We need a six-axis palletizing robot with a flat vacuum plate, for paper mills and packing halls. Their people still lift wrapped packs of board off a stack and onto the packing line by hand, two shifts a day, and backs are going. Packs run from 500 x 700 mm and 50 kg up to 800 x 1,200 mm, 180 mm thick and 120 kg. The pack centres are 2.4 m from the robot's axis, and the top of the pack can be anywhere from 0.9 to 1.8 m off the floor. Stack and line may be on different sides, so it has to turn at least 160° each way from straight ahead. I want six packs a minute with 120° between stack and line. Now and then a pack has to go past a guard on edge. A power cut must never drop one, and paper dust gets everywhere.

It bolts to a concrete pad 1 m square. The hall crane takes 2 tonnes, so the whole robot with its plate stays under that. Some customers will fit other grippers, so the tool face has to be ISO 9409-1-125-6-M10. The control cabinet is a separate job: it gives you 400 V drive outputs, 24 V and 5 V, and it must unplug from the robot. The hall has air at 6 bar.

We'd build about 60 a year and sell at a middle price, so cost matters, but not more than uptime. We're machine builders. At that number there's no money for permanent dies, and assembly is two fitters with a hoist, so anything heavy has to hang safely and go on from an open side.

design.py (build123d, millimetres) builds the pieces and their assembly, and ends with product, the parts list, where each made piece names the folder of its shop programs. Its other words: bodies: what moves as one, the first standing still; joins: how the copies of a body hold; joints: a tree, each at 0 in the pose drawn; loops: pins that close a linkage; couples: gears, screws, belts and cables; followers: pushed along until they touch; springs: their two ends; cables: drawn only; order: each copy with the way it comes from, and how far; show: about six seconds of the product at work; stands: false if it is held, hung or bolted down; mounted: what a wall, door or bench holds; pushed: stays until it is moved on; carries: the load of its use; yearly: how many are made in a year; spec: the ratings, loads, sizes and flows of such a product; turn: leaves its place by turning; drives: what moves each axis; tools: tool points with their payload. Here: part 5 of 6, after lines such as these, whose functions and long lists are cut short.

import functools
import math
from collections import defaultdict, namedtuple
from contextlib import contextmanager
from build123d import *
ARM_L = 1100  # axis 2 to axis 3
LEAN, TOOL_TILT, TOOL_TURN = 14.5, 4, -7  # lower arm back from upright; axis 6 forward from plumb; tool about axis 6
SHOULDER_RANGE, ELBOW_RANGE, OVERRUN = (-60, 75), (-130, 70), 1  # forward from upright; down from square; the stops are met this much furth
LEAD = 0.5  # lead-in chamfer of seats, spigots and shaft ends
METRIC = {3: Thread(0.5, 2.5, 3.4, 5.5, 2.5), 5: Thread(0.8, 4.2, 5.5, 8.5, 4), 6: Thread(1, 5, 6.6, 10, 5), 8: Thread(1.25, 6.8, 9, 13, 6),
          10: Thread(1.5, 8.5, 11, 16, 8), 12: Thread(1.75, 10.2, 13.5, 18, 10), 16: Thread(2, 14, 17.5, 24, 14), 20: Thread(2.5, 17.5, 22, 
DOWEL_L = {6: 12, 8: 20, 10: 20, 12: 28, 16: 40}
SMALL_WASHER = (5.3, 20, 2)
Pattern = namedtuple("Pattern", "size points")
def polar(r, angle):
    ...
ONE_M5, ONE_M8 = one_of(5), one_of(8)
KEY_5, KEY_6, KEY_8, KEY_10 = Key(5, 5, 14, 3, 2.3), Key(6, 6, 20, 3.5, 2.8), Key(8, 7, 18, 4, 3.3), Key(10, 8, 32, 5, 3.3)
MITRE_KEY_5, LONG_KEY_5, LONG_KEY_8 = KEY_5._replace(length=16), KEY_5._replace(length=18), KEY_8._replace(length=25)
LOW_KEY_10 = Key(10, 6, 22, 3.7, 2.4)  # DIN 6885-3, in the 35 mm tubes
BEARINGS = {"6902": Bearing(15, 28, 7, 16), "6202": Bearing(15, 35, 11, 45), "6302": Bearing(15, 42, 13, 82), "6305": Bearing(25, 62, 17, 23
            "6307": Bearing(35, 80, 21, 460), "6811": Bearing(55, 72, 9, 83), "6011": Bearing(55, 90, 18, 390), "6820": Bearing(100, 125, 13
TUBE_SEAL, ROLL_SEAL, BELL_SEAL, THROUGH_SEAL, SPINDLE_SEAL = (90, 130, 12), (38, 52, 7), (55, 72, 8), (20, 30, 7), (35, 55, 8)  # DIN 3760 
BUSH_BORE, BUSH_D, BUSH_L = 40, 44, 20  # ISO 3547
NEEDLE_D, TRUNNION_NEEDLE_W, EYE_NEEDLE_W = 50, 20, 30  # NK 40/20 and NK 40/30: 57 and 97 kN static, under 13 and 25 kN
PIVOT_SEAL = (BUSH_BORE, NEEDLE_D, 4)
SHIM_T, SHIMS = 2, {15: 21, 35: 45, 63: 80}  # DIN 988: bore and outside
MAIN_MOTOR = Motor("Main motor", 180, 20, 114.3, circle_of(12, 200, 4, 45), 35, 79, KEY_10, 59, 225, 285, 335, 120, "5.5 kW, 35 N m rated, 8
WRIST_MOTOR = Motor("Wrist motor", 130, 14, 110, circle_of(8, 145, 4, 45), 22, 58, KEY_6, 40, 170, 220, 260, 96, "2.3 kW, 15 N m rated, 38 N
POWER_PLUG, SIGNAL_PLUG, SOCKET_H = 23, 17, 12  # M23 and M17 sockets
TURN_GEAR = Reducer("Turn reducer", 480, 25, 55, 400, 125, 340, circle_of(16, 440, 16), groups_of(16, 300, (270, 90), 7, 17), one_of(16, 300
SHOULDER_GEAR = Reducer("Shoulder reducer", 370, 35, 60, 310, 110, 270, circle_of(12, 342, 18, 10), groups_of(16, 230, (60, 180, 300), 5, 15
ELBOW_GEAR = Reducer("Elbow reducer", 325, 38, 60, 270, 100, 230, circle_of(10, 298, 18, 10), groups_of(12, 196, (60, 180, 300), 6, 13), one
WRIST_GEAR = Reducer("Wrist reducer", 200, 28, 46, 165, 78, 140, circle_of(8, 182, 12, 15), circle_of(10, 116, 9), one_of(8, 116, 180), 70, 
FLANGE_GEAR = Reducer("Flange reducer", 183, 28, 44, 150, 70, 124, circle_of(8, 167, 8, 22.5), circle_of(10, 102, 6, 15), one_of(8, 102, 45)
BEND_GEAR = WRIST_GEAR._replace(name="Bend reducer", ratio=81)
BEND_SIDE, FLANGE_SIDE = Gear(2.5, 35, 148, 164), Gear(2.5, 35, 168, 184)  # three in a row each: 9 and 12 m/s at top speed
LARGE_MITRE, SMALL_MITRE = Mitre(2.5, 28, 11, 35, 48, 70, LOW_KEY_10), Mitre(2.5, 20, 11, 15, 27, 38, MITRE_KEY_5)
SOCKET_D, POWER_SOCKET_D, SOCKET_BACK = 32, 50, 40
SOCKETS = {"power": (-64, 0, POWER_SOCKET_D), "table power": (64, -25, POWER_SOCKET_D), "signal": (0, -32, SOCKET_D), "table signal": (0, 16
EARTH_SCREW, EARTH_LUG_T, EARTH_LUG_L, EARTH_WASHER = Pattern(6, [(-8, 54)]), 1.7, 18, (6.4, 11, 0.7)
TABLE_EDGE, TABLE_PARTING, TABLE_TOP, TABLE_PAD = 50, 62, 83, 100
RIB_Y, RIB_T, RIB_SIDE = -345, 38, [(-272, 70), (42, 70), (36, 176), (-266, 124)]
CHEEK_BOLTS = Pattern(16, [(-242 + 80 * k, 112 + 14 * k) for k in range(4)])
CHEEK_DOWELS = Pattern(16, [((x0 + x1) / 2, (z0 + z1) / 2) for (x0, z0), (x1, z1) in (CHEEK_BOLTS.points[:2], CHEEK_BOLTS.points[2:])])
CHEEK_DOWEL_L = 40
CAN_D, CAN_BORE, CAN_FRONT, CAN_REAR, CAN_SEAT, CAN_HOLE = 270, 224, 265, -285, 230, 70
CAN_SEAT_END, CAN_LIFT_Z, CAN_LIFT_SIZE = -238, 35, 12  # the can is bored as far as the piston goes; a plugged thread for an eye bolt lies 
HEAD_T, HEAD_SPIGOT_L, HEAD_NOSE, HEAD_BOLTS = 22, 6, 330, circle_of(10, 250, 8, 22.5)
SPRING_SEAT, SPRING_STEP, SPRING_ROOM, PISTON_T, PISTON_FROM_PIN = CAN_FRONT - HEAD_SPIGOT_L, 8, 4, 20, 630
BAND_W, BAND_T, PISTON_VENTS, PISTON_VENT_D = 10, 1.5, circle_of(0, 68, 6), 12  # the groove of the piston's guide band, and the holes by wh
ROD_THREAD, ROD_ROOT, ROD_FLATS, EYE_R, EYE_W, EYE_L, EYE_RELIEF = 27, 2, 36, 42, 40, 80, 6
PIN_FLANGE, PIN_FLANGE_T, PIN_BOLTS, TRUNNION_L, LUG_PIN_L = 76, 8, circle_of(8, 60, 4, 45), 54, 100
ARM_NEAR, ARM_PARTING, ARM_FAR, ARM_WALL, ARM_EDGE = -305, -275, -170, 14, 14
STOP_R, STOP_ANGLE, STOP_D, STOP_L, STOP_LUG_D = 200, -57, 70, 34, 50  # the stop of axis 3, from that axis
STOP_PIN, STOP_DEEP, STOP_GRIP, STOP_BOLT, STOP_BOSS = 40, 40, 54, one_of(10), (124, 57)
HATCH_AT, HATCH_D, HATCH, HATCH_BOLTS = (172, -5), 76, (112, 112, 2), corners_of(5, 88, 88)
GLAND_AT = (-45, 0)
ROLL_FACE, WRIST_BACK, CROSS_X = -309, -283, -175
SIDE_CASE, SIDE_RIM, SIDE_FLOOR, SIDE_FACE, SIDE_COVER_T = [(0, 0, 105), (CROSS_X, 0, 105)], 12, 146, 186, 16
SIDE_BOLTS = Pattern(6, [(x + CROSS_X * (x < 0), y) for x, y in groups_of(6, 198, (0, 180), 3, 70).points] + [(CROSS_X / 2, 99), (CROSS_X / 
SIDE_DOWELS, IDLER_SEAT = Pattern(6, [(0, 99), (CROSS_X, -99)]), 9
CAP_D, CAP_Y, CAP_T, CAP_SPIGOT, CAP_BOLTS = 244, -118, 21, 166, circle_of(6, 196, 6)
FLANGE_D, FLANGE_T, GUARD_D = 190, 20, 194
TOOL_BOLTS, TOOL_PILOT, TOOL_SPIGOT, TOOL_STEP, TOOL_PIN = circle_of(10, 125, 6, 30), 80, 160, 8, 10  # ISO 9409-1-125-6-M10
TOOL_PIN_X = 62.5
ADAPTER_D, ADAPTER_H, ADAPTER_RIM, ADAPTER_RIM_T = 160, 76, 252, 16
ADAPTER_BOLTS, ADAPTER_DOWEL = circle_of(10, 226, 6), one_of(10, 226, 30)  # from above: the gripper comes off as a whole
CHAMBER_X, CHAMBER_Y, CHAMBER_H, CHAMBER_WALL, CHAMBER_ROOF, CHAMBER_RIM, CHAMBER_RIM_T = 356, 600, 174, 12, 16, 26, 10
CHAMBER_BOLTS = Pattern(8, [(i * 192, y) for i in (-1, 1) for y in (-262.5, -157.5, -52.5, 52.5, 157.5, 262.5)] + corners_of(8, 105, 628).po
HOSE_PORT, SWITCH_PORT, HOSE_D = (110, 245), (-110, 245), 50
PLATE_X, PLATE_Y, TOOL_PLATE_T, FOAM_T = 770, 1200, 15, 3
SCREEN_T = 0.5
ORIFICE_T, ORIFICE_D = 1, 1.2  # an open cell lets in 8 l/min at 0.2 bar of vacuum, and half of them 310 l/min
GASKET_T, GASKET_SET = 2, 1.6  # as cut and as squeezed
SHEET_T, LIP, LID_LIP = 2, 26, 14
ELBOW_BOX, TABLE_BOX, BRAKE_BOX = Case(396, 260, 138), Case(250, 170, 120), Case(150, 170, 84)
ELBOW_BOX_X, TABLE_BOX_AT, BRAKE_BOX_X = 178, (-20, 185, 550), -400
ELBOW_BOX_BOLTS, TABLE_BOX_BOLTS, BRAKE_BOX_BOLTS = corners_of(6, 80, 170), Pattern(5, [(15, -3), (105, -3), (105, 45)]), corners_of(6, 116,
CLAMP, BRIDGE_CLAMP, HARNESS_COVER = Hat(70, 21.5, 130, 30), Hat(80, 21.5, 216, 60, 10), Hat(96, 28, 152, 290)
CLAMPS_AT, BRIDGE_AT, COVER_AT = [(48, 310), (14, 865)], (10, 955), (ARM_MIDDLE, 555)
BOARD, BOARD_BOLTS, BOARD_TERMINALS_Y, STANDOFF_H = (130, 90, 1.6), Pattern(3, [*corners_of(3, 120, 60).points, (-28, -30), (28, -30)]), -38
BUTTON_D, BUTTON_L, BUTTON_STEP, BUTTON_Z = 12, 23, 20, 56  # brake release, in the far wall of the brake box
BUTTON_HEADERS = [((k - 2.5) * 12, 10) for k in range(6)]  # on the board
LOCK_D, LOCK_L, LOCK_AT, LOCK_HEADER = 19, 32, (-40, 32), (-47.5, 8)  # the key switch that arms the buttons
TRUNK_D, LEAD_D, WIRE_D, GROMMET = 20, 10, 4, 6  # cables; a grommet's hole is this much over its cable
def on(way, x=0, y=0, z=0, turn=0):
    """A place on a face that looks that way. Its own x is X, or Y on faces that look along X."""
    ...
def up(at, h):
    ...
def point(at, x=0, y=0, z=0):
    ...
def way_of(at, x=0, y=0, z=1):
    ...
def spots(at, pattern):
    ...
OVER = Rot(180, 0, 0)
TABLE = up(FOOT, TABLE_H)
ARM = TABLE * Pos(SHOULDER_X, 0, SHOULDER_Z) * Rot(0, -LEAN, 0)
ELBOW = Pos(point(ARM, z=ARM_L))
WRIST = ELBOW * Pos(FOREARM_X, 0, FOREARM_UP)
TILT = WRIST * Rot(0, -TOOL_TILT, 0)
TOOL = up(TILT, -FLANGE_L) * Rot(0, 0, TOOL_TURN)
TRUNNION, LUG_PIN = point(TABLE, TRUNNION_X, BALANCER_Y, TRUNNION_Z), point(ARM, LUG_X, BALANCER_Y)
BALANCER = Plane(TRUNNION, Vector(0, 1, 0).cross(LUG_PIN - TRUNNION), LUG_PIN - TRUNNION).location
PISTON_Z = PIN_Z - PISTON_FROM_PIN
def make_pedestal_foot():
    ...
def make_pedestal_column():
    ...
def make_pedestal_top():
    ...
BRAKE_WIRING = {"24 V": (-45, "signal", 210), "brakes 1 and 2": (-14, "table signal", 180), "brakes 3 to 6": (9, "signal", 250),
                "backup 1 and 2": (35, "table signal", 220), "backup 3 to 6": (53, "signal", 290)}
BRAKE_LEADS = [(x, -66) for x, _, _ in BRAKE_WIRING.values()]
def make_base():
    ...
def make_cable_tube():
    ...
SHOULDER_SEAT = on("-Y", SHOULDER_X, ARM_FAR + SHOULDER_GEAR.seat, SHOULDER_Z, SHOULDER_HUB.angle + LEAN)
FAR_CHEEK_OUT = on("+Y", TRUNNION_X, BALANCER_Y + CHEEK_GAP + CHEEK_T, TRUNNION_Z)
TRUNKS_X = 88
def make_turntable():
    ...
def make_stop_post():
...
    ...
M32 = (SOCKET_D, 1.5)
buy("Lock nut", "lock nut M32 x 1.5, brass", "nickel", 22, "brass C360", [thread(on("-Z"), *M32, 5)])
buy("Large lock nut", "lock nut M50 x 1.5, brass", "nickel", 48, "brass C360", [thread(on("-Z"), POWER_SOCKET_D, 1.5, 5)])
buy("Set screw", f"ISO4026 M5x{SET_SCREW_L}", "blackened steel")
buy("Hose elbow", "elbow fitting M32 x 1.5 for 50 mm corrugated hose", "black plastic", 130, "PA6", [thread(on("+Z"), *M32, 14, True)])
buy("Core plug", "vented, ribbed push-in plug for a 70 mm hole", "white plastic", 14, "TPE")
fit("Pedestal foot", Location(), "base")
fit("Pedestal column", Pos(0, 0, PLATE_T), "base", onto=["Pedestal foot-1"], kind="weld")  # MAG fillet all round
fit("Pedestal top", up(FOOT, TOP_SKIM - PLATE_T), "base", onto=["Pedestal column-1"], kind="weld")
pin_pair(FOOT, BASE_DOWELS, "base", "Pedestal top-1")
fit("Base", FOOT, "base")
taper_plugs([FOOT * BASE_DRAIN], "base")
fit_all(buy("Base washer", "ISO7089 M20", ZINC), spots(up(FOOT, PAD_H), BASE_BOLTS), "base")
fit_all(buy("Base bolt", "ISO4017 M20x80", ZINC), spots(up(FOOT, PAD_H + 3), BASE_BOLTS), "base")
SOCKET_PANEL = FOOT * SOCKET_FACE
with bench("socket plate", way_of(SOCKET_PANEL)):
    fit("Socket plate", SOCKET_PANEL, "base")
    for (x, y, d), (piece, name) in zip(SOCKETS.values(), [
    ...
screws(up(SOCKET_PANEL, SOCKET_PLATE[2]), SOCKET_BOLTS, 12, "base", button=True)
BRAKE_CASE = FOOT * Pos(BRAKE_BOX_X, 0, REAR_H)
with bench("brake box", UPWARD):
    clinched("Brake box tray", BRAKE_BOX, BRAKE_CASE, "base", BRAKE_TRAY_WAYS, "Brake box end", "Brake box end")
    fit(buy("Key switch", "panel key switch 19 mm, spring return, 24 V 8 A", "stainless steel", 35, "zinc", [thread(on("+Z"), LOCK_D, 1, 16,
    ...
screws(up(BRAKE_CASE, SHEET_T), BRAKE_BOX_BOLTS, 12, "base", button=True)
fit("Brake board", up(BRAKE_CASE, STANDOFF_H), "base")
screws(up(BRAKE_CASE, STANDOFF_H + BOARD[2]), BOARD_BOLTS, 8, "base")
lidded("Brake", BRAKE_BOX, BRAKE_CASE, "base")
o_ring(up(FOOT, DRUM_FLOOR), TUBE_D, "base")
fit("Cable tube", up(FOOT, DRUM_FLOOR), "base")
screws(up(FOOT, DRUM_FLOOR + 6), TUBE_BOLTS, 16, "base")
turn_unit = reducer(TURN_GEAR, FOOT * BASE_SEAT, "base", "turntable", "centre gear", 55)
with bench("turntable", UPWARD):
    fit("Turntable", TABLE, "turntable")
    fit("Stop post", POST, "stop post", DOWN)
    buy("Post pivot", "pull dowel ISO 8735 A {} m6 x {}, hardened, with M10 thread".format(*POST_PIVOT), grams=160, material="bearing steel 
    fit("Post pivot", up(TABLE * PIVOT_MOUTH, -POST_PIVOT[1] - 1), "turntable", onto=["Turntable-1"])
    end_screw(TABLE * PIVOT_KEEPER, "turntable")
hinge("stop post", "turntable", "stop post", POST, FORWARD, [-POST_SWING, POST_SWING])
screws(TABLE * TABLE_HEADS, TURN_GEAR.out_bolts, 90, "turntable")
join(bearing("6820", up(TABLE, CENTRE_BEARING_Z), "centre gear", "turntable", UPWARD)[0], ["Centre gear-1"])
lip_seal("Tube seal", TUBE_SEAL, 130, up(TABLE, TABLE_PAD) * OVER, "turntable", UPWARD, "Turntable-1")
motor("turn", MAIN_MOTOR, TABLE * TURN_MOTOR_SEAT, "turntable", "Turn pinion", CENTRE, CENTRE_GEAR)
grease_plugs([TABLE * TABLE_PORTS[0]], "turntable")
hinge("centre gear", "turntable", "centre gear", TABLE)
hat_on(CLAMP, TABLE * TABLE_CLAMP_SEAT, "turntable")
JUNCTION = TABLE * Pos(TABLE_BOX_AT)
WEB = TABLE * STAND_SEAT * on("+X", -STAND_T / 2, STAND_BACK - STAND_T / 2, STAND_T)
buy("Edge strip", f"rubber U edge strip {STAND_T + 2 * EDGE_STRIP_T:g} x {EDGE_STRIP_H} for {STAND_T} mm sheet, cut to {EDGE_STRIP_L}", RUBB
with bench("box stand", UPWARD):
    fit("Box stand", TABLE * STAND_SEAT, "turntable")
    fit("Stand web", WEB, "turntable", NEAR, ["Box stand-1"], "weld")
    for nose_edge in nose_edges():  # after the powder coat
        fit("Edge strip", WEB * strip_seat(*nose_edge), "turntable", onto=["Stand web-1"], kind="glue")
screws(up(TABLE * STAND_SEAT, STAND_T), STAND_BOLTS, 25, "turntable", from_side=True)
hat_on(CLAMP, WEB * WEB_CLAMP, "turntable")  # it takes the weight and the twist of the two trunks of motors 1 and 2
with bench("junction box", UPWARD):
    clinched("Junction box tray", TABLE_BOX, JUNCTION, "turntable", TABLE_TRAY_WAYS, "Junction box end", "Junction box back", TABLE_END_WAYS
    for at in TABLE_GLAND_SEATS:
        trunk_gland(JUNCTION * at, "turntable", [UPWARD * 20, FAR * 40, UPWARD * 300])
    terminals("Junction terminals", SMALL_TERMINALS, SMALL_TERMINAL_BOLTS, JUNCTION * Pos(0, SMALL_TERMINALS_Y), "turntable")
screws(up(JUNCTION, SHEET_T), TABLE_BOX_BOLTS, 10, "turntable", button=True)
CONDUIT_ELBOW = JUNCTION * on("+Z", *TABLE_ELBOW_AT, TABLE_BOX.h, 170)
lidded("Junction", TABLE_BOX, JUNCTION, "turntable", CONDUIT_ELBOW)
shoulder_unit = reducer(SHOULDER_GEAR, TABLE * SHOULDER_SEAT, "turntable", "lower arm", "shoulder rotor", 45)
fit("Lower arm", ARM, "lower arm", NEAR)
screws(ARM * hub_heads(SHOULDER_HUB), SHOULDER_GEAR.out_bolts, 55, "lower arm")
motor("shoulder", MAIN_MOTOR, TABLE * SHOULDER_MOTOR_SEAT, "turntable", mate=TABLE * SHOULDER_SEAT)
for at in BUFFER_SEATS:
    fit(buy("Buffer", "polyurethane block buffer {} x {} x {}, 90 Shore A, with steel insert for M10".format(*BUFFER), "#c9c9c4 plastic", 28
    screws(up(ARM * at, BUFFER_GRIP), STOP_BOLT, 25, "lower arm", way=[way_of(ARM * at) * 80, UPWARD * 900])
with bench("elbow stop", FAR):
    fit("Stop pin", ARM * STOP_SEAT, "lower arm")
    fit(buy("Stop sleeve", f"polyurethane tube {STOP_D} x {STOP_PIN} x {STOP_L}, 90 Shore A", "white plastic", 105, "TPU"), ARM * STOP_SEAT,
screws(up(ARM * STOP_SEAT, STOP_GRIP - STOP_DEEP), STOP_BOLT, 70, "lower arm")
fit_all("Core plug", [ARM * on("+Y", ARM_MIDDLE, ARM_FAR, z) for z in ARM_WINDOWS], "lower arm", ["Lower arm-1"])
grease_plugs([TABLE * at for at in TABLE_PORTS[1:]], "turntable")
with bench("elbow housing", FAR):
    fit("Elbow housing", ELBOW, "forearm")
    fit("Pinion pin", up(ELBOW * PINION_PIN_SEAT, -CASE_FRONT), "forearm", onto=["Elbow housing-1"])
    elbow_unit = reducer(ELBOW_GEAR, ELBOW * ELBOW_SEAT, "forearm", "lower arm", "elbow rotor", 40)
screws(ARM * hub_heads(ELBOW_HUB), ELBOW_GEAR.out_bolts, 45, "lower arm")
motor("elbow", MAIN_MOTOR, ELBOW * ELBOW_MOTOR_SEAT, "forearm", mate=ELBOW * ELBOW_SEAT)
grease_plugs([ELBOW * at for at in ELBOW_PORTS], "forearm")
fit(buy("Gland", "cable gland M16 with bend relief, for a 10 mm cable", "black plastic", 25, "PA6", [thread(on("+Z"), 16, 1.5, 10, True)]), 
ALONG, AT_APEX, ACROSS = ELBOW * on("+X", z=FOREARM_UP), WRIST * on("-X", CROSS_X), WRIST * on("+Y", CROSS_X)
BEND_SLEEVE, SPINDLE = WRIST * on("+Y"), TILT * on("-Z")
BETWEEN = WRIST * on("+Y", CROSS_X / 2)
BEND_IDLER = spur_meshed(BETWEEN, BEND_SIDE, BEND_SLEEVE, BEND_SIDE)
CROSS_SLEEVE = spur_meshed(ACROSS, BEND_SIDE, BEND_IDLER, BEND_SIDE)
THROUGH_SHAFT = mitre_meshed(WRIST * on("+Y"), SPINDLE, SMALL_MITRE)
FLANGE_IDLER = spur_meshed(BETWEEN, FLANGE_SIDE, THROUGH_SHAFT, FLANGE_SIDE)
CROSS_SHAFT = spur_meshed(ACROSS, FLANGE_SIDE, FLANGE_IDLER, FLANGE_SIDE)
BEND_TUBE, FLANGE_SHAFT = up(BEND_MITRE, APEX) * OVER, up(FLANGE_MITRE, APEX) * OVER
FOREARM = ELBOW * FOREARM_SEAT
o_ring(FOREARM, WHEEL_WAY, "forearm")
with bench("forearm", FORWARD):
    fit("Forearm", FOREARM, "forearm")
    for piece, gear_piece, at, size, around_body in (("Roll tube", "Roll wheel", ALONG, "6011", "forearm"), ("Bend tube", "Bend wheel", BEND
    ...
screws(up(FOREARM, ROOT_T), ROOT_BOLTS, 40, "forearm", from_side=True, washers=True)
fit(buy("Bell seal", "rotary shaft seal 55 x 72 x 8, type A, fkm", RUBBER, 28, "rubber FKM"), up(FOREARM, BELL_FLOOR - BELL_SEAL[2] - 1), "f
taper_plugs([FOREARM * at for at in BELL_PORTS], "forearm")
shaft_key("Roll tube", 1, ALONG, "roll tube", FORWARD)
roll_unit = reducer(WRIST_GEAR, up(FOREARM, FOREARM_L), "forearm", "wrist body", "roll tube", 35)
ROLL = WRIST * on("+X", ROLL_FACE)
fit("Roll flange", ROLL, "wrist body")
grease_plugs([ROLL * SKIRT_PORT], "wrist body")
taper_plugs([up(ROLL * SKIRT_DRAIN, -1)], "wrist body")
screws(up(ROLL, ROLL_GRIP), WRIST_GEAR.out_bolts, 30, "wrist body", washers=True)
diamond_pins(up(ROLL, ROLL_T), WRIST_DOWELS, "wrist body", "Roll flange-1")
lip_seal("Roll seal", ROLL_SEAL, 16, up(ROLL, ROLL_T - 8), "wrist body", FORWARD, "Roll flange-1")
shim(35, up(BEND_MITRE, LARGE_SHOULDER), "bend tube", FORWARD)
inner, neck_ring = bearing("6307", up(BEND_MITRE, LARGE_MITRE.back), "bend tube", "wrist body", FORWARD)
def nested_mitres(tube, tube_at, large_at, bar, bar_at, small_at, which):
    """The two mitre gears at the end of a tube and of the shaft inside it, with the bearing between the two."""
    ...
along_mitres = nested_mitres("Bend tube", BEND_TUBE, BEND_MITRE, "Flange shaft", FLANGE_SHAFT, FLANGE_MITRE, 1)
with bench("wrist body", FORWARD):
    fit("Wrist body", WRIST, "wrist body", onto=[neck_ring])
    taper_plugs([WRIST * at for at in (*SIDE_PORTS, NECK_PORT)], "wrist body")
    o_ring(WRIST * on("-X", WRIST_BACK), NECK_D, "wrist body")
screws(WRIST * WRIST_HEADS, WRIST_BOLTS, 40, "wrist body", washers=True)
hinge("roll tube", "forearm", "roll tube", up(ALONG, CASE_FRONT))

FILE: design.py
# ---------------------------------------------------------------- axes 5 and 6
bend_unit = reducer(BEND_GEAR, WRIST * BEND_SEAT, "wrist body", "tilt housing", "bend sleeve", 35, TOOL_TILT)
with bench("bend sleeve", FAR):
    fit("Bend sleeve", BEND_SLEEVE, "bend sleeve", onto=bend_unit[:1])
    inner, outer = bearing("6811", up(BEND_SLEEVE, SIDE_FLOOR - BEARINGS["6811"].w), "bend sleeve", "wrist body", FAR)
    join(inner, ["Bend sleeve-1"])
    for which in (0, 1):
        shaft_key("Bend sleeve", which, BEND_SLEEVE, "bend sleeve")
    fit("Bend side wheel", BEND_SLEEVE, "bend sleeve", onto=["Bend sleeve-1"])
with bench("cross shafts", FAR):
    fit("Cross sleeve", CROSS_SLEEVE, "cross sleeve")
    inner, outer = bearing("6307", up(ACROSS, LARGE_MITRE.back), "cross sleeve", "wrist body", NEAR)
    join(inner, ["Cross sleeve-1"])
    join(outer, ["Wrist body-1"])
    bearing("6902", up(ACROSS, SHAFTS["Cross shaft"].outside[4]), "cross shaft", "cross sleeve", FAR)
    fit("Cross shaft", CROSS_SHAFT, "cross shaft", NEAR)
    cross_mitres = nested_mitres("Cross sleeve", CROSS_SLEEVE, CROSS_SLEEVE, "Cross shaft", CROSS_SHAFT, CROSS_SHAFT, 0)
    shaft_key("Cross sleeve", 1, CROSS_SLEEVE, "cross sleeve")
    shim(15, up(ACROSS, FLANGE_SIDE.start - SHIM_T), "cross shaft", FAR)
    shaft_key("Cross shaft", 1, CROSS_SHAFT, "cross shaft")
circlip("6307", up(ACROSS, LARGE_SHOULDER), "wrist body", "Wrist body-1")
fit("Bend side pinion", CROSS_SLEEVE, "cross sleeve", onto=["Cross sleeve-1"])
fit("Idler pin", BETWEEN, "wrist body", onto=["Wrist body-1"])


def idler(at, body, shims):
    """An idler on its two bearings, and the shims that follow it on the pin."""
    with bench(body, FAR):
        gear = fit("Idler gear", at, body)
        join(bearing("6902", up(at, BEND_SIDE.start), "wrist body", body, NEAR)[1], [gear])
        shim(15, up(at, IDLER_RIB[0]), "wrist body", FAR)
        join(bearing("6902", up(at, IDLER_RIB[1]), "wrist body", body, FAR)[1], [gear])
    for k in range(shims):
        shim(15, up(at, BEND_SIDE.end + k * SHIM_T), "wrist body", FAR)
    hinge(body, "wrist body", body, up(at, IDLER_RIB[0]))


idler(BEND_IDLER, "bend idler", 2)
idler(up(FLANGE_IDLER, FLANGE_SIDE.start - BEND_SIDE.start), "flange idler", 1)
fit("Flange side gear", CROSS_SHAFT, "cross shaft")
with bench("tilt housing", NEAR):
    fit("Tilt housing", TILT, "tilt housing")
    taper_plugs([TILT * at for at in TILT_PORTS], "tilt housing")
    inner, outer = bearing("6202", up(THROUGH_SHAFT, THROUGH_BEARING_Y), "through shaft", "tilt housing", NEAR)
    join(outer, ["Tilt housing-1"])
    circlip("6202", TILT * on("-Y", y=THROUGH_BEARING_Y), "tilt housing", "Tilt housing-1")
    lip_seal("Through seal", THROUGH_SEAL, 5, up(TILT * SEAL_NOSE, -THROUGH_SEAL[2]), "tilt housing", FAR, "Tilt housing-1")
    fit("Through shaft", THROUGH_SHAFT, "through shaft", onto=[inner])
    shim(15, up(THROUGH_SHAFT, SMALL_MITRE.back), "through shaft", NEAR)
    shaft_key("Through shaft", 0, THROUGH_SHAFT, "through shaft", NEAR)
    through_mitre = mitre_gear(SMALL_MITRE, THROUGH_SHAFT, "through shaft", NEAR, "Through shaft-1")
    shaft_key("Through shaft", 1, THROUGH_SHAFT, "through shaft")
screws(TILT * TILT_HEADS, WRIST_GEAR.out_bolts, 30, "tilt housing", washers=True)
fit("Flange side gear", THROUGH_SHAFT, "through shaft")
for piece, at in (("Through shaft", THROUGH_SHAFT), ("Cross shaft", CROSS_SHAFT)):
    shim(15, up(at, SIDE_FACE - SHIM_T), piece.lower(), FAR)
    bearing("6902", up(at, SIDE_FACE), piece.lower(), "wrist body", FAR)
    end_screw(up(at, COVER_END), piece.lower())
SIDE = WRIST * on("+Y", y=SIDE_FACE)
diamond_pins(SIDE, SIDE_DOWELS, "wrist body", "Wrist body-1", (CROSS_X / 2, 0))  # the idler pin is the cover's round pin
fit("Side cover", SIDE, "wrist body")  # on flange sealant; the side gears run in fluid grease (NLGI 00)
screws(up(SIDE, SIDE_COVER_T), SIDE_BOLTS, 30, "wrist body", button=True)
with bench("flange spindle", way_of(SPINDLE)):
    fit("Flange spindle", SPINDLE, "flange spindle")
    lip_seal("Spindle seal", SPINDLE_SEAL, 20, up(SPINDLE, SPINDLE_BEARING_Z) * OVER, "tilt housing", way_of(SPINDLE), "Tilt housing-1")  # the bearing's outer ring pushes it home
    inner, outer = bearing("6305", up(SPINDLE, SPINDLE_BEARING_Z), "flange spindle", "tilt housing", way_of(SPINDLE))
    join(inner, ["Flange spindle-1"])
    join(outer, ["Tilt housing-1"])
    shim(15, up(SPINDLE, SMALL_MITRE.back), "flange spindle", -way_of(SPINDLE))
    for which in (0, 1):
        shaft_key("Flange spindle", which, SPINDLE, "flange spindle")
    spindle_mitre = mitre_gear(SMALL_MITRE, SPINDLE, "flange spindle", -way_of(SPINDLE), "Flange spindle-1")
circlip("6305", up(SPINDLE, SPINDLE_CLIP_Z), "tilt housing", "Tilt housing-1")
CAP = TILT * on("-Y", y=CAP_Y)
o_ring(CAP, CAP_SPIGOT, "tilt housing")
fit("Wrist cap", CAP, "tilt housing")
screws(up(CAP, CAP_GRIP), CAP_BOLTS, 20, "tilt housing")
flange_unit = reducer(FLANGE_GEAR, TILT * FLANGE_SEAT, "tilt housing", "tool", "flange spindle", turn=-TOOL_TURN)
GUARD = up(TILT * FLANGE_SEAT, FLANGE_GEAR.seat - FLANGE_GEAR.top)
fit("Flange guard", GUARD, "tilt housing")
screws(up(GUARD, GUARD_GRIP), FLANGE_GEAR.case_bolts, 45, "tilt housing")
OUTPUT = up(TOOL, FLANGE_T) * OVER
fit("Tool flange", OUTPUT, "tool")
screws(up(OUTPUT, FLANGE_GRIP), FLANGE_GEAR.out_bolts, 25, "tool")

for body, parent, at in (("bend sleeve", "wrist body", up(BEND_SLEEVE, SIDE_FLOOR)), ("cross sleeve", "wrist body", up(ACROSS, LARGE_SHOULDER)), ("bend tube", "wrist body", up(ALONG, APEX - LARGE_SHOULDER)),
                         ("flange spindle", "tilt housing", up(SPINDLE, SPINDLE_BEARING_Z)), ("through shaft", "tilt housing", up(THROUGH_SHAFT, THROUGH_BEARING_Y)),
                         ("cross shaft", "wrist body", up(ACROSS, SIDE_FACE)), ("flange shaft", "wrist body", up(ALONG, APEX - NEST_END))):
    hinge(body, parent, body, at)
couple("bend sleeve", "bend", BEND_GEAR.ratio, bend_unit, unit=True)
couple("bend idler", "bend sleeve", -1, ["Idler gear-1", "Bend side wheel-1"])
couple("cross sleeve", "bend idler", -1, ["Bend side pinion-1", "Idler gear-1"])
couple("bend tube", "cross sleeve", 1, [along_mitres[0], cross_mitres[0]])
couple("flange spindle", "flange", FLANGE_GEAR.ratio, flange_unit, unit=True)
couple("through shaft", "flange spindle", -1, [through_mitre, spindle_mitre])
couple("flange idler", "through shaft", -1, ["Idler gear-2", "Flange side gear-2"])
couple("cross shaft", "flange idler", -1, ["Flange side gear-1", "Idler gear-2"])
couple("flange shaft", "cross shaft", 1, [along_mitres[1], cross_mitres[1]])
for axis, bar, at in (("roll", "roll tube", ALONG), ("bend", "bend tube", BEND_TUBE), ("flange", "flange shaft", FLANGE_SHAFT)):
    small, large = f"{axis.capitalize()} pinion", f"{axis.capitalize()} wheel"
    motor(axis, WRIST_MOTOR, ELBOW * WRIST_MOTOR_SEATS[axis], "forearm", small, at, WHEELS[large].gear)
    couple(f"{axis} rotor", bar, -WHEELS[large].gear.teeth / WHEELS[small].gear.teeth, [f"{small}-1", f"{large}-1"])

# ---------------------------------------------------------------- balancer
# The eye is tightened on the rod to 60 kN and locked. The springs are closed under a press, and the pack then holds itself, with the eye against the head.
with bench("balancer", [NEAR * 0.1 + way_of(BALANCER, z=-120), UPWARD * 200, NEAR * 1200]):
    fit("Balancer housing", BALANCER, "balancer")
    for at in TRUNNION_SEATS:
        needle_bearing(TRUNNION_NEEDLE_W, up(BALANCER * at, -TRUNNION_DEPTH), "balancer", "Balancer housing-1")
        pivot_seal(up(BALANCER * at, TRUNNION_NEEDLE_W - TRUNNION_DEPTH), "balancer", "Balancer housing-1")
    with bench("spring pack", way_of(BALANCER)):
        PISTON = up(BALANCER, PISTON_Z)
        fit("Balancer rod", PISTON, "balancer rod")
        EYE = Plane(LUG_PIN, way_of(BALANCER), NEAR).location
        with bench("rod eye", way_of(BALANCER)):
            fit("Rod eye", EYE, "balancer rod")
            needle_bearing(EYE_NEEDLE_W, up(EYE, -EYE_NEEDLE_W / 2), "balancer rod", "Rod eye-1")
            for side in (EYE, EYE * OVER):
                pivot_seal(up(side, EYE_W / 2 - PIVOT_SEAL[2] - LEAD), "balancer rod", "Rod eye-1")
        fit("Set screw", up(EYE * EYE_LOCK, SET_SCREW_L - (EYE_W - ROD_THREAD) / 2), "balancer rod")
        with bench("balancer head", -way_of(BALANCER)):
            fit("Balancer head", BALANCER, "balancer")
            bush(up(BALANCER, WIPER_Z - 1), "balancer", "Balancer head-1")  # the room between the two bushes is packed with grease
            bush(up(BALANCER, HEAD_FLOOR + 1) * OVER, "balancer", "Balancer head-1")
            pivot_seal(up(BALANCER, WIPER_Z), "balancer", "Balancer head-1")
        springs = [fit(f"{which} spring", up(PISTON, k * SPRING_STEP), "balancer", -way_of(BALANCER)) for k, which in enumerate(("Outer", "Middle", "Inner"))]
        fit("Piston", PISTON, "balancer rod", -way_of(BALANCER))
        buy("Guide band", f"piston guide strip {BAND_W} x {BAND_T}, PTFE with bronze, cut for a {CAN_SEAT} bore", "bronze", 33, "PTFE")  # it runs in the greased bore
        BOUGHT["Guide band"]["flexible"] = True  # tape off the roll
        BENCHES[-1].append({"put": [place("Guide band", up(PISTON, BAND_Z), "balancer rod")], "in_place": "wound"})
        fit(buy("Piston nut", "prevailing-torque nut DIN 985 M27 x 2, class 10", ZINC, 160, threads=[thread(on("-Z"), ROD_THREAD, METRIC[ROD_THREAD].pitch, 27)]), up(PISTON, -PISTON_T) * OVER, "balancer rod")
    screws(up(BALANCER, HEAD_FACE), HEAD_BOLTS, 40, "balancer")
    fit("Core plug", up(BALANCER, CAN_REAR - 0.6) * OVER, "balancer", onto=["Balancer housing-1"])
fit("Lug pin", ARM * LUG_OUT, "lower arm")
grease_nipple(ARM * LUG_OUT * NIPPLE_SEAT, "lower arm")
screws(up(ARM * LUG_OUT, PIN_FLANGE_T), PIN_BOLTS, 20, "lower arm", button=True)
EYE_KEEPER, behind_lug = ARM * LUG_OUT * LUG_PIN_END, [FAR * 52, UPWARD * 500, BACK * 900]
fit(buy(f"End washer {BUSH_BORE}", f"shaft end washer 8.4 x {NEEDLE_D + 10} x 3", grams=65), EYE_KEEPER, "lower arm", behind_lug)
screws(up(EYE_KEEPER, 3), ONE_M8, 20, "lower arm", button=True, way=behind_lug)

fit_all(buy("Cheek dowel", f"ISO2338 {CHEEK_DOWELS.size}x{CHEEK_DOWEL_L}"), spots(TABLE * on("-Y", y=RIB_Y + CHEEK_DOWEL_L / 2), CHEEK_DOWELS)[:1], "turntable", ["Turntable-1"])
diamond_pins(TABLE * on("-Y", y=RIB_Y), Pattern(CHEEK_DOWELS.size, CHEEK_DOWELS.points[1:]), "turntable", "Turntable-1", CHEEK_DOWELS.points[0])
fit("Balancer cheek", TABLE, "turntable", NEAR)
screws(TABLE * CHEEK_HEADS, CHEEK_BOLTS, 55, "turntable")
for at in (CHEEK_OUT, FAR_CHEEK_OUT):
    fit("Trunnion pin", TABLE * at, "turntable")
    grease_nipple(TABLE * at * NIPPLE_SEAT, "turntable")
    screws(up(TABLE * at, PIN_FLANGE_T), PIN_BOLTS, 20, "turntable", button=True)
fit(buy("Blanking screw", f"ISO4026 M{CAN_LIFT_SIZE}x12", ZINC), BALANCER * CAN_LIFT, "balancer")
hinge("balancer swing", "turntable", "balancer", BALANCER, FAR, [-32, 20])
JOINTS.append({"name": "balancer stroke", "type": "slide", "on": "balancer", "moves": "balancer rod", "at": listed(point(BALANCER, z=HEAD_FACE)), "axis": listed(way_of(BALANCER)), "range": [-10, 212]})

# ---------------------------------------------------------------- boxes and covers
TOP_BOX = ELBOW * ELBOW_BOX_SEAT
with bench("elbow box", UPWARD):
    clinched("Elbow box tray", ELBOW_BOX, TOP_BOX, "forearm", ELBOW_TRAY_WAYS, "Elbow box end", "Elbow box back", ELBOW_END_WAYS)
    GLAND_WALL = TOP_BOX * GLAND_PLATE_SEAT
    fit_all("Clinch nut", spots(up(GLAND_WALL, -SHEET_T) * OVER, GLAND_PLATE_BOLTS), "forearm", ["Elbow box tray-1"], way=[FAR * 40, UPWARD * 400])
    grommets([(GLAND_WALL * way, d) for way, d in GLAND_PLATE_WAYS], "forearm", fit("Gland plate", GLAND_WALL, "forearm"))
    screws(up(GLAND_WALL, SHEET_T), GLAND_PLATE_BOLTS, 10, "forearm", button=True)
    fit(buy("Trunk grip", "multi-line cable clamp 3 x 20 mm, strain relief, with mounting plate", "black plastic", 110, "PP", threads_of(on("-Z"), GRIP_BOLTS, 10)),
        TOP_BOX * Pos(*GRIP_AT, SHEET_T), "forearm", [FAR * 40, UPWARD * 400])
    screws(TOP_BOX * on("-Z", *GRIP_AT), GRIP_BOLTS, 10, "forearm", button=True)
    terminals("Elbow terminals", TERMINALS, TERMINAL_BOLTS, TOP_BOX * Pos(TERMINALS_X, 0), "forearm")
    fit(buy("Ejector", "multi-stage vacuum ejector 1400 l/min, with 24 V 2 W valves (supply normally open, blow-off), filter and check valve", "aluminium", 1900, "aluminium 6061-T6",
            [*threads_of(on("-Z"), EJECTOR_BOLTS, 10), thread(EXHAUST_PORT, *M32, 16)]), TOP_BOX * Pos(*EJECTOR_AT, SHEET_T), "forearm")
    screws(TOP_BOX * on("-Z", *EJECTOR_AT), EJECTOR_BOLTS, 10, "forearm", button=True)
    fit(buy("Silencer", "straight-through exhaust silencer with pipe, M32 x 1.5", "black plastic", 120, "PA6", [thread(on("+Z"), *M32, 14, True)]), TOP_BOX * Pos(*EJECTOR_AT, SHEET_T) * EXHAUST_PORT, "forearm")
screws(up(TOP_BOX, SHEET_T), ELBOW_BOX_BOLTS, 12, "forearm", button=True)
lidded("Elbow", ELBOW_BOX, TOP_BOX, "forearm")
grommets([(up(ELBOW * HATCH_SEAT, SHEET_T), LEAD_D)], "forearm", fit("Elbow hatch", ELBOW * HATCH_SEAT, "forearm"))
screws(up(ELBOW * HATCH_SEAT, SHEET_T), HATCH_BOLTS, 10, "forearm", button=True)
for hat, (x, z) in HATS:
    hat_on(hat, ARM * on("-Y", x, ARM_NEAR, z), "lower arm")
fit(buy("Hose holder", "holder for 50 mm corrugated hose, steel stud M8", "black plastic", 60, "PA6", [thread(on("+Z"), 8, 1.25, 14, True)]), FOREARM * HOLDER_SEAT, "forearm")

# ---------------------------------------------------------------- tool
ADAPTER, CHAMBER = TOOL * OVER, up(TOOL, -ADAPTER_H - CHAMBER_H)
SUCTION = up(CHAMBER, -GASKET_SET - TOOL_PLATE_T)
diamond_pins(ADAPTER, Pattern(TOOL_PIN, [(TOOL_PIN_X, 0)]), "tool", "Tool flange-1")
fit("Tool adapter", ADAPTER, "tool")
screws(up(ADAPTER, ADAPTER_GRIP), TOOL_BOLTS, 70, "tool", washers=True)
ORIFICES = up(SUCTION, -ORIFICE_T)
with bench("gripper", way_of(ADAPTER)):
    fit("Suction plate", SUCTION, "tool")
    fit("Orifice sheet", ORIFICES, "tool", way_of(ADAPTER), ["Suction plate-1"], "glue")
    fit("Foam facing", up(ORIFICES, -FOAM_T), "tool", way_of(ADAPTER), ["Orifice sheet-1"], "glue")
    fit("Filter screen", up(ORIFICES, -FOAM_T - SCREEN_T), "tool", way_of(ADAPTER), ["Foam facing-1"], "glue")
    fit("Foam facing", up(ORIFICES, -2 * FOAM_T - SCREEN_T), "tool", way_of(ADAPTER), ["Filter screen-1"], "glue")
    fit("Chamber gasket", up(CHAMBER, -GASKET_SET), "tool")
    fit("Vacuum chamber", CHAMBER, "tool")
    screws(up(CHAMBER, CHAMBER_RIM_T), CHAMBER_BOLTS, 25, "tool")
    diamond_pins(CHAMBER * CHAMBER_TOP, ADAPTER_DOWEL, "tool", "Vacuum chamber-1")
screws(ADAPTER * ADAPTER_HEADS, ADAPTER_BOLTS, 40, "tool", from_side=True, washers=True)
TOOL_ELBOW = CHAMBER * HOSE_SEAT * Rot(0, 0, 180)
fit("Hose elbow", TOOL_ELBOW, "tool")
fit(buy("Vacuum switch", "vacuum switch M10 x 1, 24 V, PNP output", "nickel", 60, "stainless steel 304", [thread(on("+Z"), 10, 1, 8, True)]), CHAMBER * SWITCH_SEAT, "tool")

BEND_NOW = 90 - TOOL_TILT
GEARING, JOINTS = JOINTS, []
# These are the bare arm's ranges. With this tool the controller keeps the plate clear of the arm, and axes 4 and 6 within the hose's half turn
hinge("turn", "base", "turntable", TABLE, UPWARD, [-180, 180])
hinge("shoulder", "turntable", "lower arm", TABLE * SHOULDER_SEAT, FAR, [end + LEAN for end in SHOULDER_RANGE])
hinge("elbow", "lower arm", "forearm", ELBOW * ELBOW_SEAT, FAR, [end - LEAN for end in ELBOW_RANGE])
hinge("roll", "forearm", "wrist body", ROLL, FORWARD, [-360, 360])
hinge("bend", "wrist body", "tilt housing", WRIST, FAR, [-125 - BEND_NOW, 125 - BEND_NOW])
hinge("flange", "tilt housing", "tool", OUTPUT, None, [-360, 360])


# ================================================================ cables and hoses
def cable(d, finish, *legs, taut=False):
    """legs: (body, corners). Each corner is rounded to a little over three diameters; slight ones run out in a long curve, unless the cable is taut."""
    corners = [(body, Vector(p)) for body, points in legs for p in points]
    ways = [(b - a).normalized() for (_, a), (_, b) in zip(corners, corners[1:])]
    through = [(*corners[0], ways[0])]
    for (body, corner), a, b in zip(corners[1:], ways, ways[1:]):
        half, radius = math.radians(a.get_angle(b)) / 2, 3.2 * d
        reach = radius * math.tan(half)
        middle = (body, corner + (b - a).normalized() * (radius / math.cos(half) - radius), (a + b).normalized())
        through += [middle] if half < 0.4 and not taut else [(body, corner - a * reach, a), middle, (body, corner + b * reach, b)]
    through.append((*corners[-1], ways[-1]))
    CABLES.append({"d": d, "finish": finish, "through": [[body, listed(p), listed(way)] for body, p, way in through]})


def within(at, *points):
    return [point(at, *p) for p in points]


def plugged(axis, line, toward, lead):
    """Screws an angled plug onto a motor, its mouth toward that way. Gives the last corner and the end of its cable."""
    kind = MAIN_MOTOR if axis in ("turn", "shoulder", "elbow") else WRIST_MOTOR
    d, socket, poles = (POWER_PLUG, power_socket, "8 poles, 630 V 30 A") if line == "Power" else (SIGNAL_PLUG, signal_socket, "12 poles, 60 V 3 A")
    at = MOTOR_AT[axis] * socket(kind)
    at = Plane(point(at), Vector(toward), way_of(at)).location
    piece = "Sleeved signal plug" if (axis, line) == ("roll", "Signal") else f"{line} plug"
    fit(buy(piece, f"angled servo plug M{d}, keyed, {poles}" + f", with adapter for {TRUNK_D} mm conduit" * (piece != "Signal plug"), BLACK, 5 * d, "zinc", [thread(on("-Z", z=-10), d, 1, 10)]), at,
        "turntable" if axis in ("turn", "shoulder") else "forearm", [way_of(at) * 11, (BACK if kind is WRIST_MOTOR else FAR) * 900])
    return within(at * plug_mouth(d), (0, 0, lead), (0, 0, 0))


SLEEVE, CONDUIT = "#dcdcd8 plastic", "black rubber"
IN_TUBE = [polar(22, angle) for angle in (198, 270, 342, 126, 54)]
BRIDGE_ENDS = [(BRIDGE_AT[0], BRIDGE_AT[1] + side * (BRIDGE_CLAMP.long / 2 + BRIDGE_CLAMP.flare)) for side in (-1, 1)]


def from_socket(socket, lane, high):
    """Nothing holds a trunk between its socket and its clamp on the turntable: over 1 m of it takes the half turn of axis 1."""
    start = point(SOCKET_PANEL, *SOCKETS[socket][:2], -SOCKET_BACK)
    return ("base", [start, (*IN_TUBE[lane], start.Z - 6)]), ("turntable", within(TABLE, (*IN_TUBE[lane], high)))


def from_box(x, side, out=67):
    return within(TOP_BOX, (x, side * TERMINALS[1] / 2, BOX_ROW), (x, side * (ELBOW_BOX.y / 2 + out), BOX_ROW))


for lane, line in enumerate(("power", "signal", "air")):  # the sleeved harness up the lower arm
    o, lying, free = (lane - 1) * (TRUNK_D + 1), ARM_NEAR - TRUNK_D / 2, ARM_NEAR - 24
    cable(TRUNK_D, SLEEVE, *from_socket(line, lane, 195),
          ("turntable", within(TABLE, *[(TRUNKS_X + o, y, TABLE_TOP + TRUNK_D / 2) for y in (-185, free)], (TRUNKS_X + o, free, 275 - o), (245 + 0.4 * o, free, 272 - o))),
          ("lower arm", within(ARM, (o, free, 0), *[(x + o, lying, z) for x, z in (CLAMPS_AT[0], COVER_AT, CLAMPS_AT[1], *BRIDGE_ENDS)], (20 + o, free, ARM_L))),
          ("forearm", [*within(ELBOW, (120 + 0.7 * o, free, 130 - 0.7 * o), (ELBOW_BOX_X + BOX_NEAR[line], -197, 232 - 0.4 * o)), from_box(BOX_NEAR[line], -1)[1],
                       point(TOP_BOX, BOX_NEAR[line], EJECTOR_AT[1] - EJECTOR[1] / 2 if line == "air" else -TERMINALS[1] / 2, BOX_ROW)]))

TERMINAL_FACE = SMALL_TERMINALS_Y - SMALL_TERMINALS[1] / 2
for socket, line, lane, side in (("table power", "power", 3, 1), ("table signal", "signal", 4, -1)):  # through a clamp and a gland to the junction box on the turntable
    x, y = TABLE_GLANDS[line]
    cable(TRUNK_D, CONDUIT, *from_socket(socket, lane, 165),
          ("turntable", [*within(WEB * WEB_CLAMP, *[(side * 16, along, TRUNK_D / 2 + lift) for along, lift in ((-75 - 10 * side, 2 * EDGE_STRIP_T), (0, 0), (50, 2 * EDGE_STRIP_T))]),
                         *within(JUNCTION, (x, y, -60), (x, y, 76), (x, TERMINAL_FACE, 76))]), taut=True)
x, y, _ = TABLE_BOX_FLOOR["turn signal"]
cable(LEAD_D, CONDUIT, ("turntable", [*within(JUNCTION, (x + 20, TERMINAL_FACE, 60), (x, y, 60), (x, y, -38)), *plugged("turn", "Signal", UPWARD, 38)]))
TURN_PLUG = MOTOR_AT["turn"] * power_socket(MAIN_MOTOR)
fit(buy("Conduit plug", "straight servo plug M23, keyed, 8 poles, 630 V 30 A, with conduit adapter", BLACK, 140, "zinc", [thread(on("-Z", z=-10), POWER_PLUG, 1, 10)]), TURN_PLUG, "turntable")
cable(HOSE_D, CONDUIT, ("turntable", [*within(CONDUIT_ELBOW * HOSE_MOUTH, (0, 0, 0), (0, 0, 385)), *within(TURN_PLUG, (0, 0, 235), (0, 0, STRAIGHT_PLUG_L))]))
for line, (y, z, d) in zip(("Power", "Signal"), TABLE_BOX_FRONT.values()):
    cable(d, CONDUIT, ("turntable", [*within(JUNCTION, (SMALL_TERMINALS[0] / 2, y, z), (TABLE_BOX.x / 2 + 35, y, z)), *plugged("shoulder", line, BACK, 28)]))

# Behind the box the roll motor's leads keep inboard of the lower arm, which passes them when the forearm is raised
cable(TRUNK_D, SLEEVE, ("forearm", [*from_box(BOX_NEAR["roll power"], -1), *within(ELBOW, (-130, -146, 310), (-185, -157, 210)), *plugged("roll", "Power", (-1, -1, 0), 0)[1:]]))
cable(TRUNK_D, SLEEVE, ("forearm", [*from_box(BOX_NEAR["roll signal"], -1), *within(ELBOW, (-135, -123, 370), (-209, -171, 230)), *plugged("roll", "Signal", (-2, -3, 0), 0)[1:]]))
for line, toward, lead in (("elbow power", UPWARD, 50), ("flange power", (3, 0, 1), 60), ("flange signal", (-1, 0, 2), 40), ("bend power", (3, 0, 2), 14), ("bend signal", UPWARD, 66)):
    (x, d), (axis, kind) = BOX_FAR[line], line.split()
    round_motors = {"elbow power": [(90, 250, 230)], "flange power": [(100, 205, 270)], "flange signal": [(-160, 215, 270)]}.get(line, [])
    cable(d, CONDUIT, ("forearm", [*from_box(x, 1), *within(ELBOW, *round_motors), *plugged(axis, kind.capitalize(), toward, lead)]))
y, z, _ = BOX_FRONT["elbow signal"]
cable(LEAD_D, "#9a9a98 plastic", ("forearm", [*within(TOP_BOX, (54, -TERMINALS[1] / 2, 12), (54, y, 12), (ELBOW_BOX.x / 2 - 30, y, z), (ELBOW_BOX.x / 2 + 25, y, z)),
                                          *within(ELBOW, (475, -85, 280), (495, -65, 135), (440, -50, 12), (340, *GLAND_AT), (HATCH_AT[0], *GLAND_AT), (HATCH_AT[0], 242, HATCH_AT[1]), (120, 242, 115)),
                                          *plugged("elbow", "Signal", UPWARD, 80)]))
HOLDER = up(FOREARM * HOLDER_SEAT, HOLDER_RING)
# The hose hangs in a loop beside the wrist, with slack for half a turn of axes 4 and 6 each way, and the switch's lead is tied along it
y, z, _ = BOX_FRONT["hose"]
cable(HOSE_D, CONDUIT, ("forearm", [*within(TOP_BOX, (EJECTOR_AT[0] + EJECTOR[0] / 2, y, z), (ELBOW_BOX.x / 2 + 30, y, z)), *within(ELBOW, (560, -35, 418)), *within(HOLDER, (0, 70, 0), (0, -105, 0)), point(ELBOW, 935, 180, 335)]),
      ("tilt housing", within(ELBOW, (810, 700, 315), (1070, 680, 155))), ("tool", within(TOOL_ELBOW * HOSE_MOUTH, (0, 0, 110), (0, 0, 0))))
y, z, _ = BOX_FRONT["switch"]
cable(LEAD_D, CONDUIT, ("forearm", [*within(TOP_BOX, (60, TERMINALS[1] / 2, 40), (60, y, z), (ELBOW_BOX.x / 2 + 30, y, z)), *within(ELBOW, (560, 10, 432), (740, 42, 394), (860, 75, 395), (925, 185, 370))]),
      ("tilt housing", within(ELBOW, (860, 540, 350), (895, 670, 305), (1035, 690, 215), (1110, 610, 160))), ("tool", within(CHAMBER * SWITCH_SEAT, (0, 0, SWITCH_L + 70), (0, 0, SWITCH_L))))
for (x, y), (_, socket, angle) in zip(BRAKE_LEADS, BRAKE_WIRING.values()):  # 24 V, the brake lines and the backup cell's lines, between the two signal sockets and the brake board
    cable(WIRE_D, CONDUIT, ("base", [*[point(SOCKET_PANEL * Pos(SOCKETS[socket][:2]), *polar(13, angle), -SOCKET_BACK - out) for out in (0, 16)],
                                     *within(BRAKE_CASE, (x, y, -50), (x, y, STANDOFF_H + 6), (x, BOARD_TERMINALS_Y - 3, STANDOFF_H + 6))]))
for at, (x, y) in zip(BUTTON_SEATS, BUTTON_HEADERS):  # two cores from each button to its plug on the board
    cable(WIRE_D, CONDUIT, ("base", [*within(BRAKE_CASE * at, (0, 0, -BUTTON_L), (0, 0, -BUTTON_L - 10)), *within(BRAKE_CASE, (x, y, BUTTON_Z), (x, y, STANDOFF_H + 8))]))
cable(WIRE_D, CONDUIT, ("base", [*within(BRAKE_CASE * LOCK_SEAT, (0, 0, -LOCK_L), (0, 0, -LOCK_L - 6)), *within(BRAKE_CASE, (*LOCK_HEADER, 48), (*LOCK_HEADER, STANDOFF_H + 10))]))  # and from the key switch
for socket, at in EARTH_LUGS.items():  # protective earth
    x, y, _ = SOCKETS[socket]
    cable(WIRE_D, "green plastic", ("base", [*within(at, (EARTH_LUG_L, 0, 2.8), (34, 0, 2.8), (34, 0, 36)), *within(SOCKET_PANEL, (x, y + 20, -38), (x, y + 20, -16))]))
# ================================================================ made pieces
IRON, CAST_ALLOY, BAR_ALLOY, MILD, GEAR_STEEL, SHAFT_STEEL = "ductile iron", "aluminium A356", "aluminium 6061-T6", "mild steel S235", "case-hardening steel 16MnCr5", "alloy steel 42CrMo4"
TUBE_STEEL = "structural steel S355"
# Iron castings come stress-relieved, A356 aged to T6, and 42CrMo4 bar quenched and tempered.
MADE = {name: {"folder": name.lower().replace(" ", "_"), "material": material, "finish": finish} for material, finish, names in [
    (IRON, WHITE, ["Base", "Turntable", "Balancer cheek", "Balancer housing", "Lower arm", "Elbow housing"]),
    (CAST_ALLOY, WHITE, ["Forearm", "Wrist body", "Tilt housing", "Vacuum chamber"]),
    (BAR_ALLOY, WHITE, ["Roll flange", "Side cover", "Wrist cap"]),
    (TUBE_STEEL, WHITE, ["Flange guard"]),
    (BAR_ALLOY, WHITE, ["Tool adapter", "Suction plate"]),
    (MILD, WHITE, ["Pedestal foot", "Pedestal column", "Pedestal top", "Balancer head", "Box stand", "Stand web"]),
    (MILD, "blackened steel", ["Piston", "Cable tube"]),
    ("steel DC01", WHITE, [*[name for name in FOLDED if name != "Box stand"], "Elbow box end", "Elbow box back", "Junction box end", "Junction box back", "Brake box end", "Socket plate", "Elbow hatch"]),
    (SHAFT_STEEL, "bright steel", SHAFTS),
    (GEAR_STEEL, "bright steel", [*WHEELS, "Centre gear"]),
    (GEAR_STEEL, WHITE, ["Trunnion pin", "Lug pin"]),
    (SHAFT_STEEL, WHITE, ["Stop pin", "Stop post", "Rod eye"]),
    (SHAFT_STEEL, "chrome", ["Balancer rod"]),
    (SHAFT_STEEL, "blackened steel", ["Tool flange"]),
    ("spring steel", "blackened steel", ["Outer spring", "Middle spring", "Inner spring"]),
    ("sintered bronze", "bronze", ["Steady bush"]),
    ("aluminium 5052-H32", "black anodised aluminium", ["Orifice sheet"]),
    ("rubber NBR", RUBBER, ["Chamber gasket", "Clamp liner", "Bridge liner"]),
    ("foam", "dark grey rubber", ["Foam facing"]),
    ("fabric", "dark grey rubber", ["Filter screen"]),
    ("foam", "light grey rubber", ["Elbow box gasket", "Junction box gasket", "Brake box gasket"]),
    ("FR4", "green plastic", ["Brake board"]),
    ("steel DC01", WHITE, ["Gland plate"]),
] for name in names}
MADE["Balancer rod"]["threads"] = [{"male": True, "d": ROD_THREAD, "pitch": METRIC[ROD_THREAD].pitch, "from": [0, 0, a], "to": [0, 0, b]} for a, b in ROD_THREADS]
MADE["Rod eye"]["threads"] = [thread(on("-X", EYE_RELIEF - EYE_L), ROD_THREAD, METRIC[ROD_THREAD].pitch, ROD_NOSE + 5 - EYE_RELIEF)]

def copies(piece, shape):
    return [at * shape for at in AT[piece]]


if __name__ == "__main__":
    assembly = Compound(children=[
        *copies("Pedestal foot", make_pedestal_foot()),  # Pedestal foot
        *copies("Pedestal column", make_pedestal_column()),  # Pedestal column
        *copies("Pedestal top", make_pedestal_top()),  # Pedestal top
        *copies("Dowel 16x40", make_dowel(16, DOWEL_L[16])),  # Dowel 16x40
        *copies("Diamond pin 16x40", make_diamond_pin(16)),  # Diamond pin 16x40
        *copies("Base", make_base()),  # Base
        *copies("Taper plug", make_taper_plug()),  # Taper plug
        *copies("Base washer", make_ring(21, 37, 3)),  # Base washer
        *copies("Base bolt", make_base_bolt()),  # Base bolt
        *copies("Socket plate", make_socket_plate()),  # Socket plate
        *copies("Power socket", make_base_socket(POWER_SOCKET_D)),  # Power socket
        *copies("Large lock nut", make_nut(POWER_SOCKET_D, 57, 5)),  # Large lock nut
        *copies("Table power socket", make_base_socket(POWER_SOCKET_D)),  # Table power socket
        *copies("Signal socket", make_base_socket(SOCKET_D)),  # Signal socket
        *copies("Lock nut", make_nut(SOCKET_D, 38, 5)),  # Lock nut
        *copies("Table signal socket", make_base_socket(SOCKET_D)),  # Table signal socket
        *copies("Air coupling", make_base_socket(SOCKET_D, 12)),  # Air coupling
        *copies("Cap screw M6x16", make_cap_screw(6, 16)),  # Cap screw M6x16
        *copies("Earth lug", make_earth_lug()),  # Earth lug
        *copies("Toothed washer", make_ring(*EARTH_WASHER)),  # Toothed washer
        *copies("Earth nut", make_nut(6, 10, 5.2)),  # Earth nut
        *copies("Button screw M6x12", make_button_screw(6, 12)),  # Button screw M6x12
        *copies("Brake box tray", make_brake_box_tray()),  # Brake box tray
        *copies("Clinch nut", make_clinch_nut()),  # Clinch nut
        *copies("Brake box end", make_brake_box_end()),  # Brake box end
        *copies("Grommet 4", make_grommet(4)),  # Grommet 4
        *copies("Key switch", make_key_switch()),  # Key switch
        *copies("Key switch nut", make_nut(LOCK_D, 22, 3)),  # Key switch nut
        *copies("Release button", make_release_button()),  # Release button
        *copies("Button nut", make_nut(BUTTON_D, 14, 3)),  # Button nut
        *copies("Standoff", make_ring(3, 4.2, STANDOFF_H)),  # Standoff
        *copies("Brake board", make_brake_board()),  # Brake board
        *copies("Cap screw M3x8", make_cap_screw(3, 8)),  # Cap screw M3x8
        *copies("Brake box gasket", make_brake_box_gasket()),  # Brake box gasket
        *copies("Brake box lid", make_brake_box_lid()),  # Brake box lid
        *copies("Button screw M5x12", make_button_screw(5, 12)),  # Button screw M5x12
        *copies("O ring 90", make_o_ring(90)),  # O ring 90
        *copies("Cable tube", make_cable_tube()),  # Cable tube
        *copies("O ring 400", make_o_ring(400)),  # O ring 400
        *copies("Turn reducer crank", make_reducer_crank(TURN_GEAR)),  # Turn reducer crank
        *copies("Turn reducer carrier", make_reducer_carrier(TURN_GEAR)),  # Turn reducer carrier
        *copies("Turn reducer case", make_reducer_case(TURN_GEAR)),  # Turn reducer case
        *copies("Turn reducer bearing", make_main_bearing(TURN_GEAR)),  # Turn reducer bearing
        *copies("Turn reducer disc", make_reducer_disc(TURN_GEAR)),  # Turn reducer disc
        *copies("Cap screw M16x55", make_cap_screw(16, 55)),  # Cap screw M16x55
        *copies("Centre gear", make_centre_gear()),  # Centre gear
        *copies("Key 10x8x32", make_key(KEY_10)),  # Key 10x8x32
        *copies("Bearing 6820 inner ring", make_inner_ring("6820")),  # Bearing 6820 inner ring
        *copies("Bearing 6820 outer ring", make_outer_ring("6820")),  # Bearing 6820 outer ring
        *copies("Turntable", make_turntable()),  # Turntable
        *copies("Stop post", make_stop_post()),  # Stop post
        *copies("Post pivot", make_post_pivot()),  # Post pivot
        *copies("End washer 15", make_ring(*SMALL_WASHER)),  # End washer 15
        *copies("Cap screw M16x90", make_cap_screw(16, 90)),  # Cap screw M16x90
        *copies("Tube seal", make_lip_seal(*TUBE_SEAL)),  # Tube seal
        *copies("O ring 114", make_o_ring(114)),  # O ring 114
        *copies("Main motor stator", make_motor_stator(MAIN_MOTOR)),  # Main motor stator
        *copies("Main motor rotor", make_motor_rotor(MAIN_MOTOR)),  # Main motor rotor
        *copies("Main motor brake", make_motor_brake(MAIN_MOTOR)),  # Main motor brake
        *copies("Main motor encoder", make_motor_encoder(MAIN_MOTOR)),  # Main motor encoder
        *copies("Turn pinion", make_turn_pinion()),  # Turn pinion
        *copies("End washer 35", make_ring(8.4, 47, 3)),  # End washer 35
        *copies("Button screw M8x20", make_button_screw(8, 20)),  # Button screw M8x20
        *copies("Cap screw M12x40", make_cap_screw(12, 40)),  # Cap screw M12x40
        *copies("Harness clamp", make_harness_clamp()),  # Harness clamp
        *copies("Clamp liner", make_clamp_liner()),  # Clamp liner
        *copies("Box stand", make_box_stand()),  # Box stand
        *copies("Stand web", make_stand_web()),  # Stand web
        *copies("Edge strip", make_edge_strip()),  # Edge strip
        *copies("Junction box tray", make_junction_box_tray()),  # Junction box tray
        *copies("Junction box back", make_junction_box_back()),  # Junction box back
        *copies("Junction box end", make_junction_box_end()),  # Junction box end
        *copies("Grommet 20", make_grommet(20)),  # Grommet 20
        *copies("Grommet 10", make_grommet(10)),  # Grommet 10
        *copies("Trunk gland body", make_cable_gland_body()),  # Trunk gland body
        *copies("Trunk gland seal", make_cable_gland_seal()),  # Trunk gland seal
        *copies("Trunk gland dome nut", make_cable_gland_dome_nut()),  # Trunk gland dome nut
        *copies("Trunk gland locknut", make_cable_gland_locknut()),  # Trunk gland locknut
        *copies("Junction terminals", make_terminals(SMALL_TERMINALS, SMALL_TERMINAL_BOLTS)),  # Junction terminals
        *copies("Button screw M5x10", make_button_screw(5, 10)),  # Button screw M5x10
        *copies("Junction box gasket", make_junction_box_gasket()),  # Junction box gasket
        *copies("Junction box lid", make_junction_box_lid()),  # Junction box lid
        *copies("Hose elbow", make_hose_elbow()),  # Hose elbow
        *copies("O ring 310", make_o_ring(310)),  # O ring 310
        *copies("Shoulder reducer crank", make_reducer_crank(SHOULDER_GEAR)),  # Shoulder reducer crank
        *copies("Shoulder reducer carrier", make_reducer_carrier(SHOULDER_GEAR)),  # Shoulder reducer carrier
        *copies("Shoulder reducer case", make_reducer_case(SHOULDER_GEAR)),  # Shoulder reducer case
        *copies("Shoulder reducer bearing", make_main_bearing(SHOULDER_GEAR)),  # Shoulder reducer bearing
        *copies("Shoulder reducer disc", make_reducer_disc(SHOULDER_GEAR)),  # Shoulder reducer disc
        *copies("Cap screw M12x45", make_cap_screw(12, 45)),  # Cap screw M12x45
        *copies("Lower arm", make_lower_arm()),  # Lower arm
        *copies("Buffer", make_buffer()),  # Buffer
        *copies("Cap screw M10x25", make_cap_screw(10, 25)),  # Cap screw M10x25
        *copies("Stop pin", make_stop_pin()),  # Stop pin
        *copies("Stop sleeve", make_ring(STOP_PIN, STOP_D, STOP_L)),  # Stop sleeve
        *copies("Cap screw M10x70", make_cap_screw(10, 70)),  # Cap screw M10x70
        *copies("Core plug", make_core_plug()),  # Core plug
        *copies("Grease plug", make_grease_plug()),  # Grease plug
        *copies("Elbow housing", make_elbow_housing()),  # Elbow housing
        *copies("Pinion pin", make_pinion_pin()),  # Pinion pin
        *copies("O ring 270", make_o_ring(270)),  # O ring 270
        *copies("Elbow reducer crank", make_reducer_crank(ELBOW_GEAR)),  # Elbow reducer crank
        *copies("Elbow reducer carrier", make_reducer_carrier(ELBOW_GEAR)),  # Elbow reducer carrier
        *copies("Elbow reducer case", make_reducer_case(ELBOW_GEAR)),  # Elbow reducer case
        *copies("Elbow reducer bearing", make_main_bearing(ELBOW_GEAR)),  # Elbow reducer bearing
        *copies("Elbow reducer disc", make_reducer_disc(ELBOW_GEAR)),  # Elbow reducer disc
        *copies("Cap screw M10x40", make_cap_screw(10, 40)),  # Cap screw M10x40
        *copies("Diamond pin 12x28", make_diamond_pin(12)),  # Diamond pin 12x28
        *copies("Gland", make_gland()),  # Gland
        *copies("O ring 120", make_o_ring(120)),  # O ring 120
        *copies("Forearm", make_forearm()),  # Forearm
        *copies("Roll tube", make_roll_tube()),  # Roll tube
        *copies("Bearing 6011 inner ring", make_inner_ring("6011")),  # Bearing 6011 inner ring
        *copies("Bearing 6011 outer ring", make_outer_ring("6011")),  # Bearing 6011 outer ring
        *copies("Circlip 90", make_circlip(90)),  # Circlip 90
        *copies("Key 8x7x25", make_key(LONG_KEY_8)),  # Key 8x7x25
        *copies("Roll wheel", make_roll_wheel()),  # Roll wheel
        *copies("Bend tube", make_bend_tube()),  # Bend tube
        *copies("Steady bush", make_steady_bush()),  # Steady bush
        *copies("Shim 35", make_ring(35, SHIMS[35], SHIM_T)),  # Shim 35
        *copies("Bearing 6207 inner ring", make_inner_ring("6207")),  # Bearing 6207 inner ring
        *copies("Bearing 6207 outer ring", make_outer_ring("6207")),  # Bearing 6207 outer ring
        *copies("Key 10x6x22", make_key(LOW_KEY_10)),  # Key 10x6x22
        *copies("Bend wheel", make_bend_wheel()),  # Bend wheel
        *copies("Flange shaft", make_flange_shaft()),  # Flange shaft
        *copies("Bearing 6302 inner ring", make_inner_ring("6302")),  # Bearing 6302 inner ring
        *copies("Bearing 6302 outer ring", make_outer_ring("6302")),  # Bearing 6302 outer ring
        *copies("Shim 15", make_ring(15, SHIMS[15], SHIM_T)),  # Shim 15
        *copies("Key 5x5x18", make_key(LONG_KEY_5)),  # Key 5x5x18
        *copies("Flange wheel", make_flange_wheel()),  # Flange wheel
        *copies("Washer screw M10x40", make_washer_screw(40)),  # Washer screw M10x40
        *copies("Bell seal", make_lip_seal(*BELL_SEAL)),  # Bell seal
        *copies("O ring 165", make_o_ring(165)),  # O ring 165
        *copies("Wrist reducer crank", make_reducer_crank(WRIST_GEAR)),  # Wrist reducer crank
        *copies("Wrist reducer carrier", make_reducer_carrier(WRIST_GEAR)),  # Wrist reducer carrier
        *copies("Wrist reducer case", make_reducer_case(WRIST_GEAR)),  # Wrist reducer case
        *copies("Wrist reducer bearing", make_main_bearing(WRIST_GEAR)),  # Wrist reducer bearing
        *copies("Wrist reducer disc", make_reducer_disc(WRIST_GEAR)),  # Wrist reducer disc
        *copies("Cap screw M8x35", make_cap_screw(8, 35)),  # Cap screw M8x35
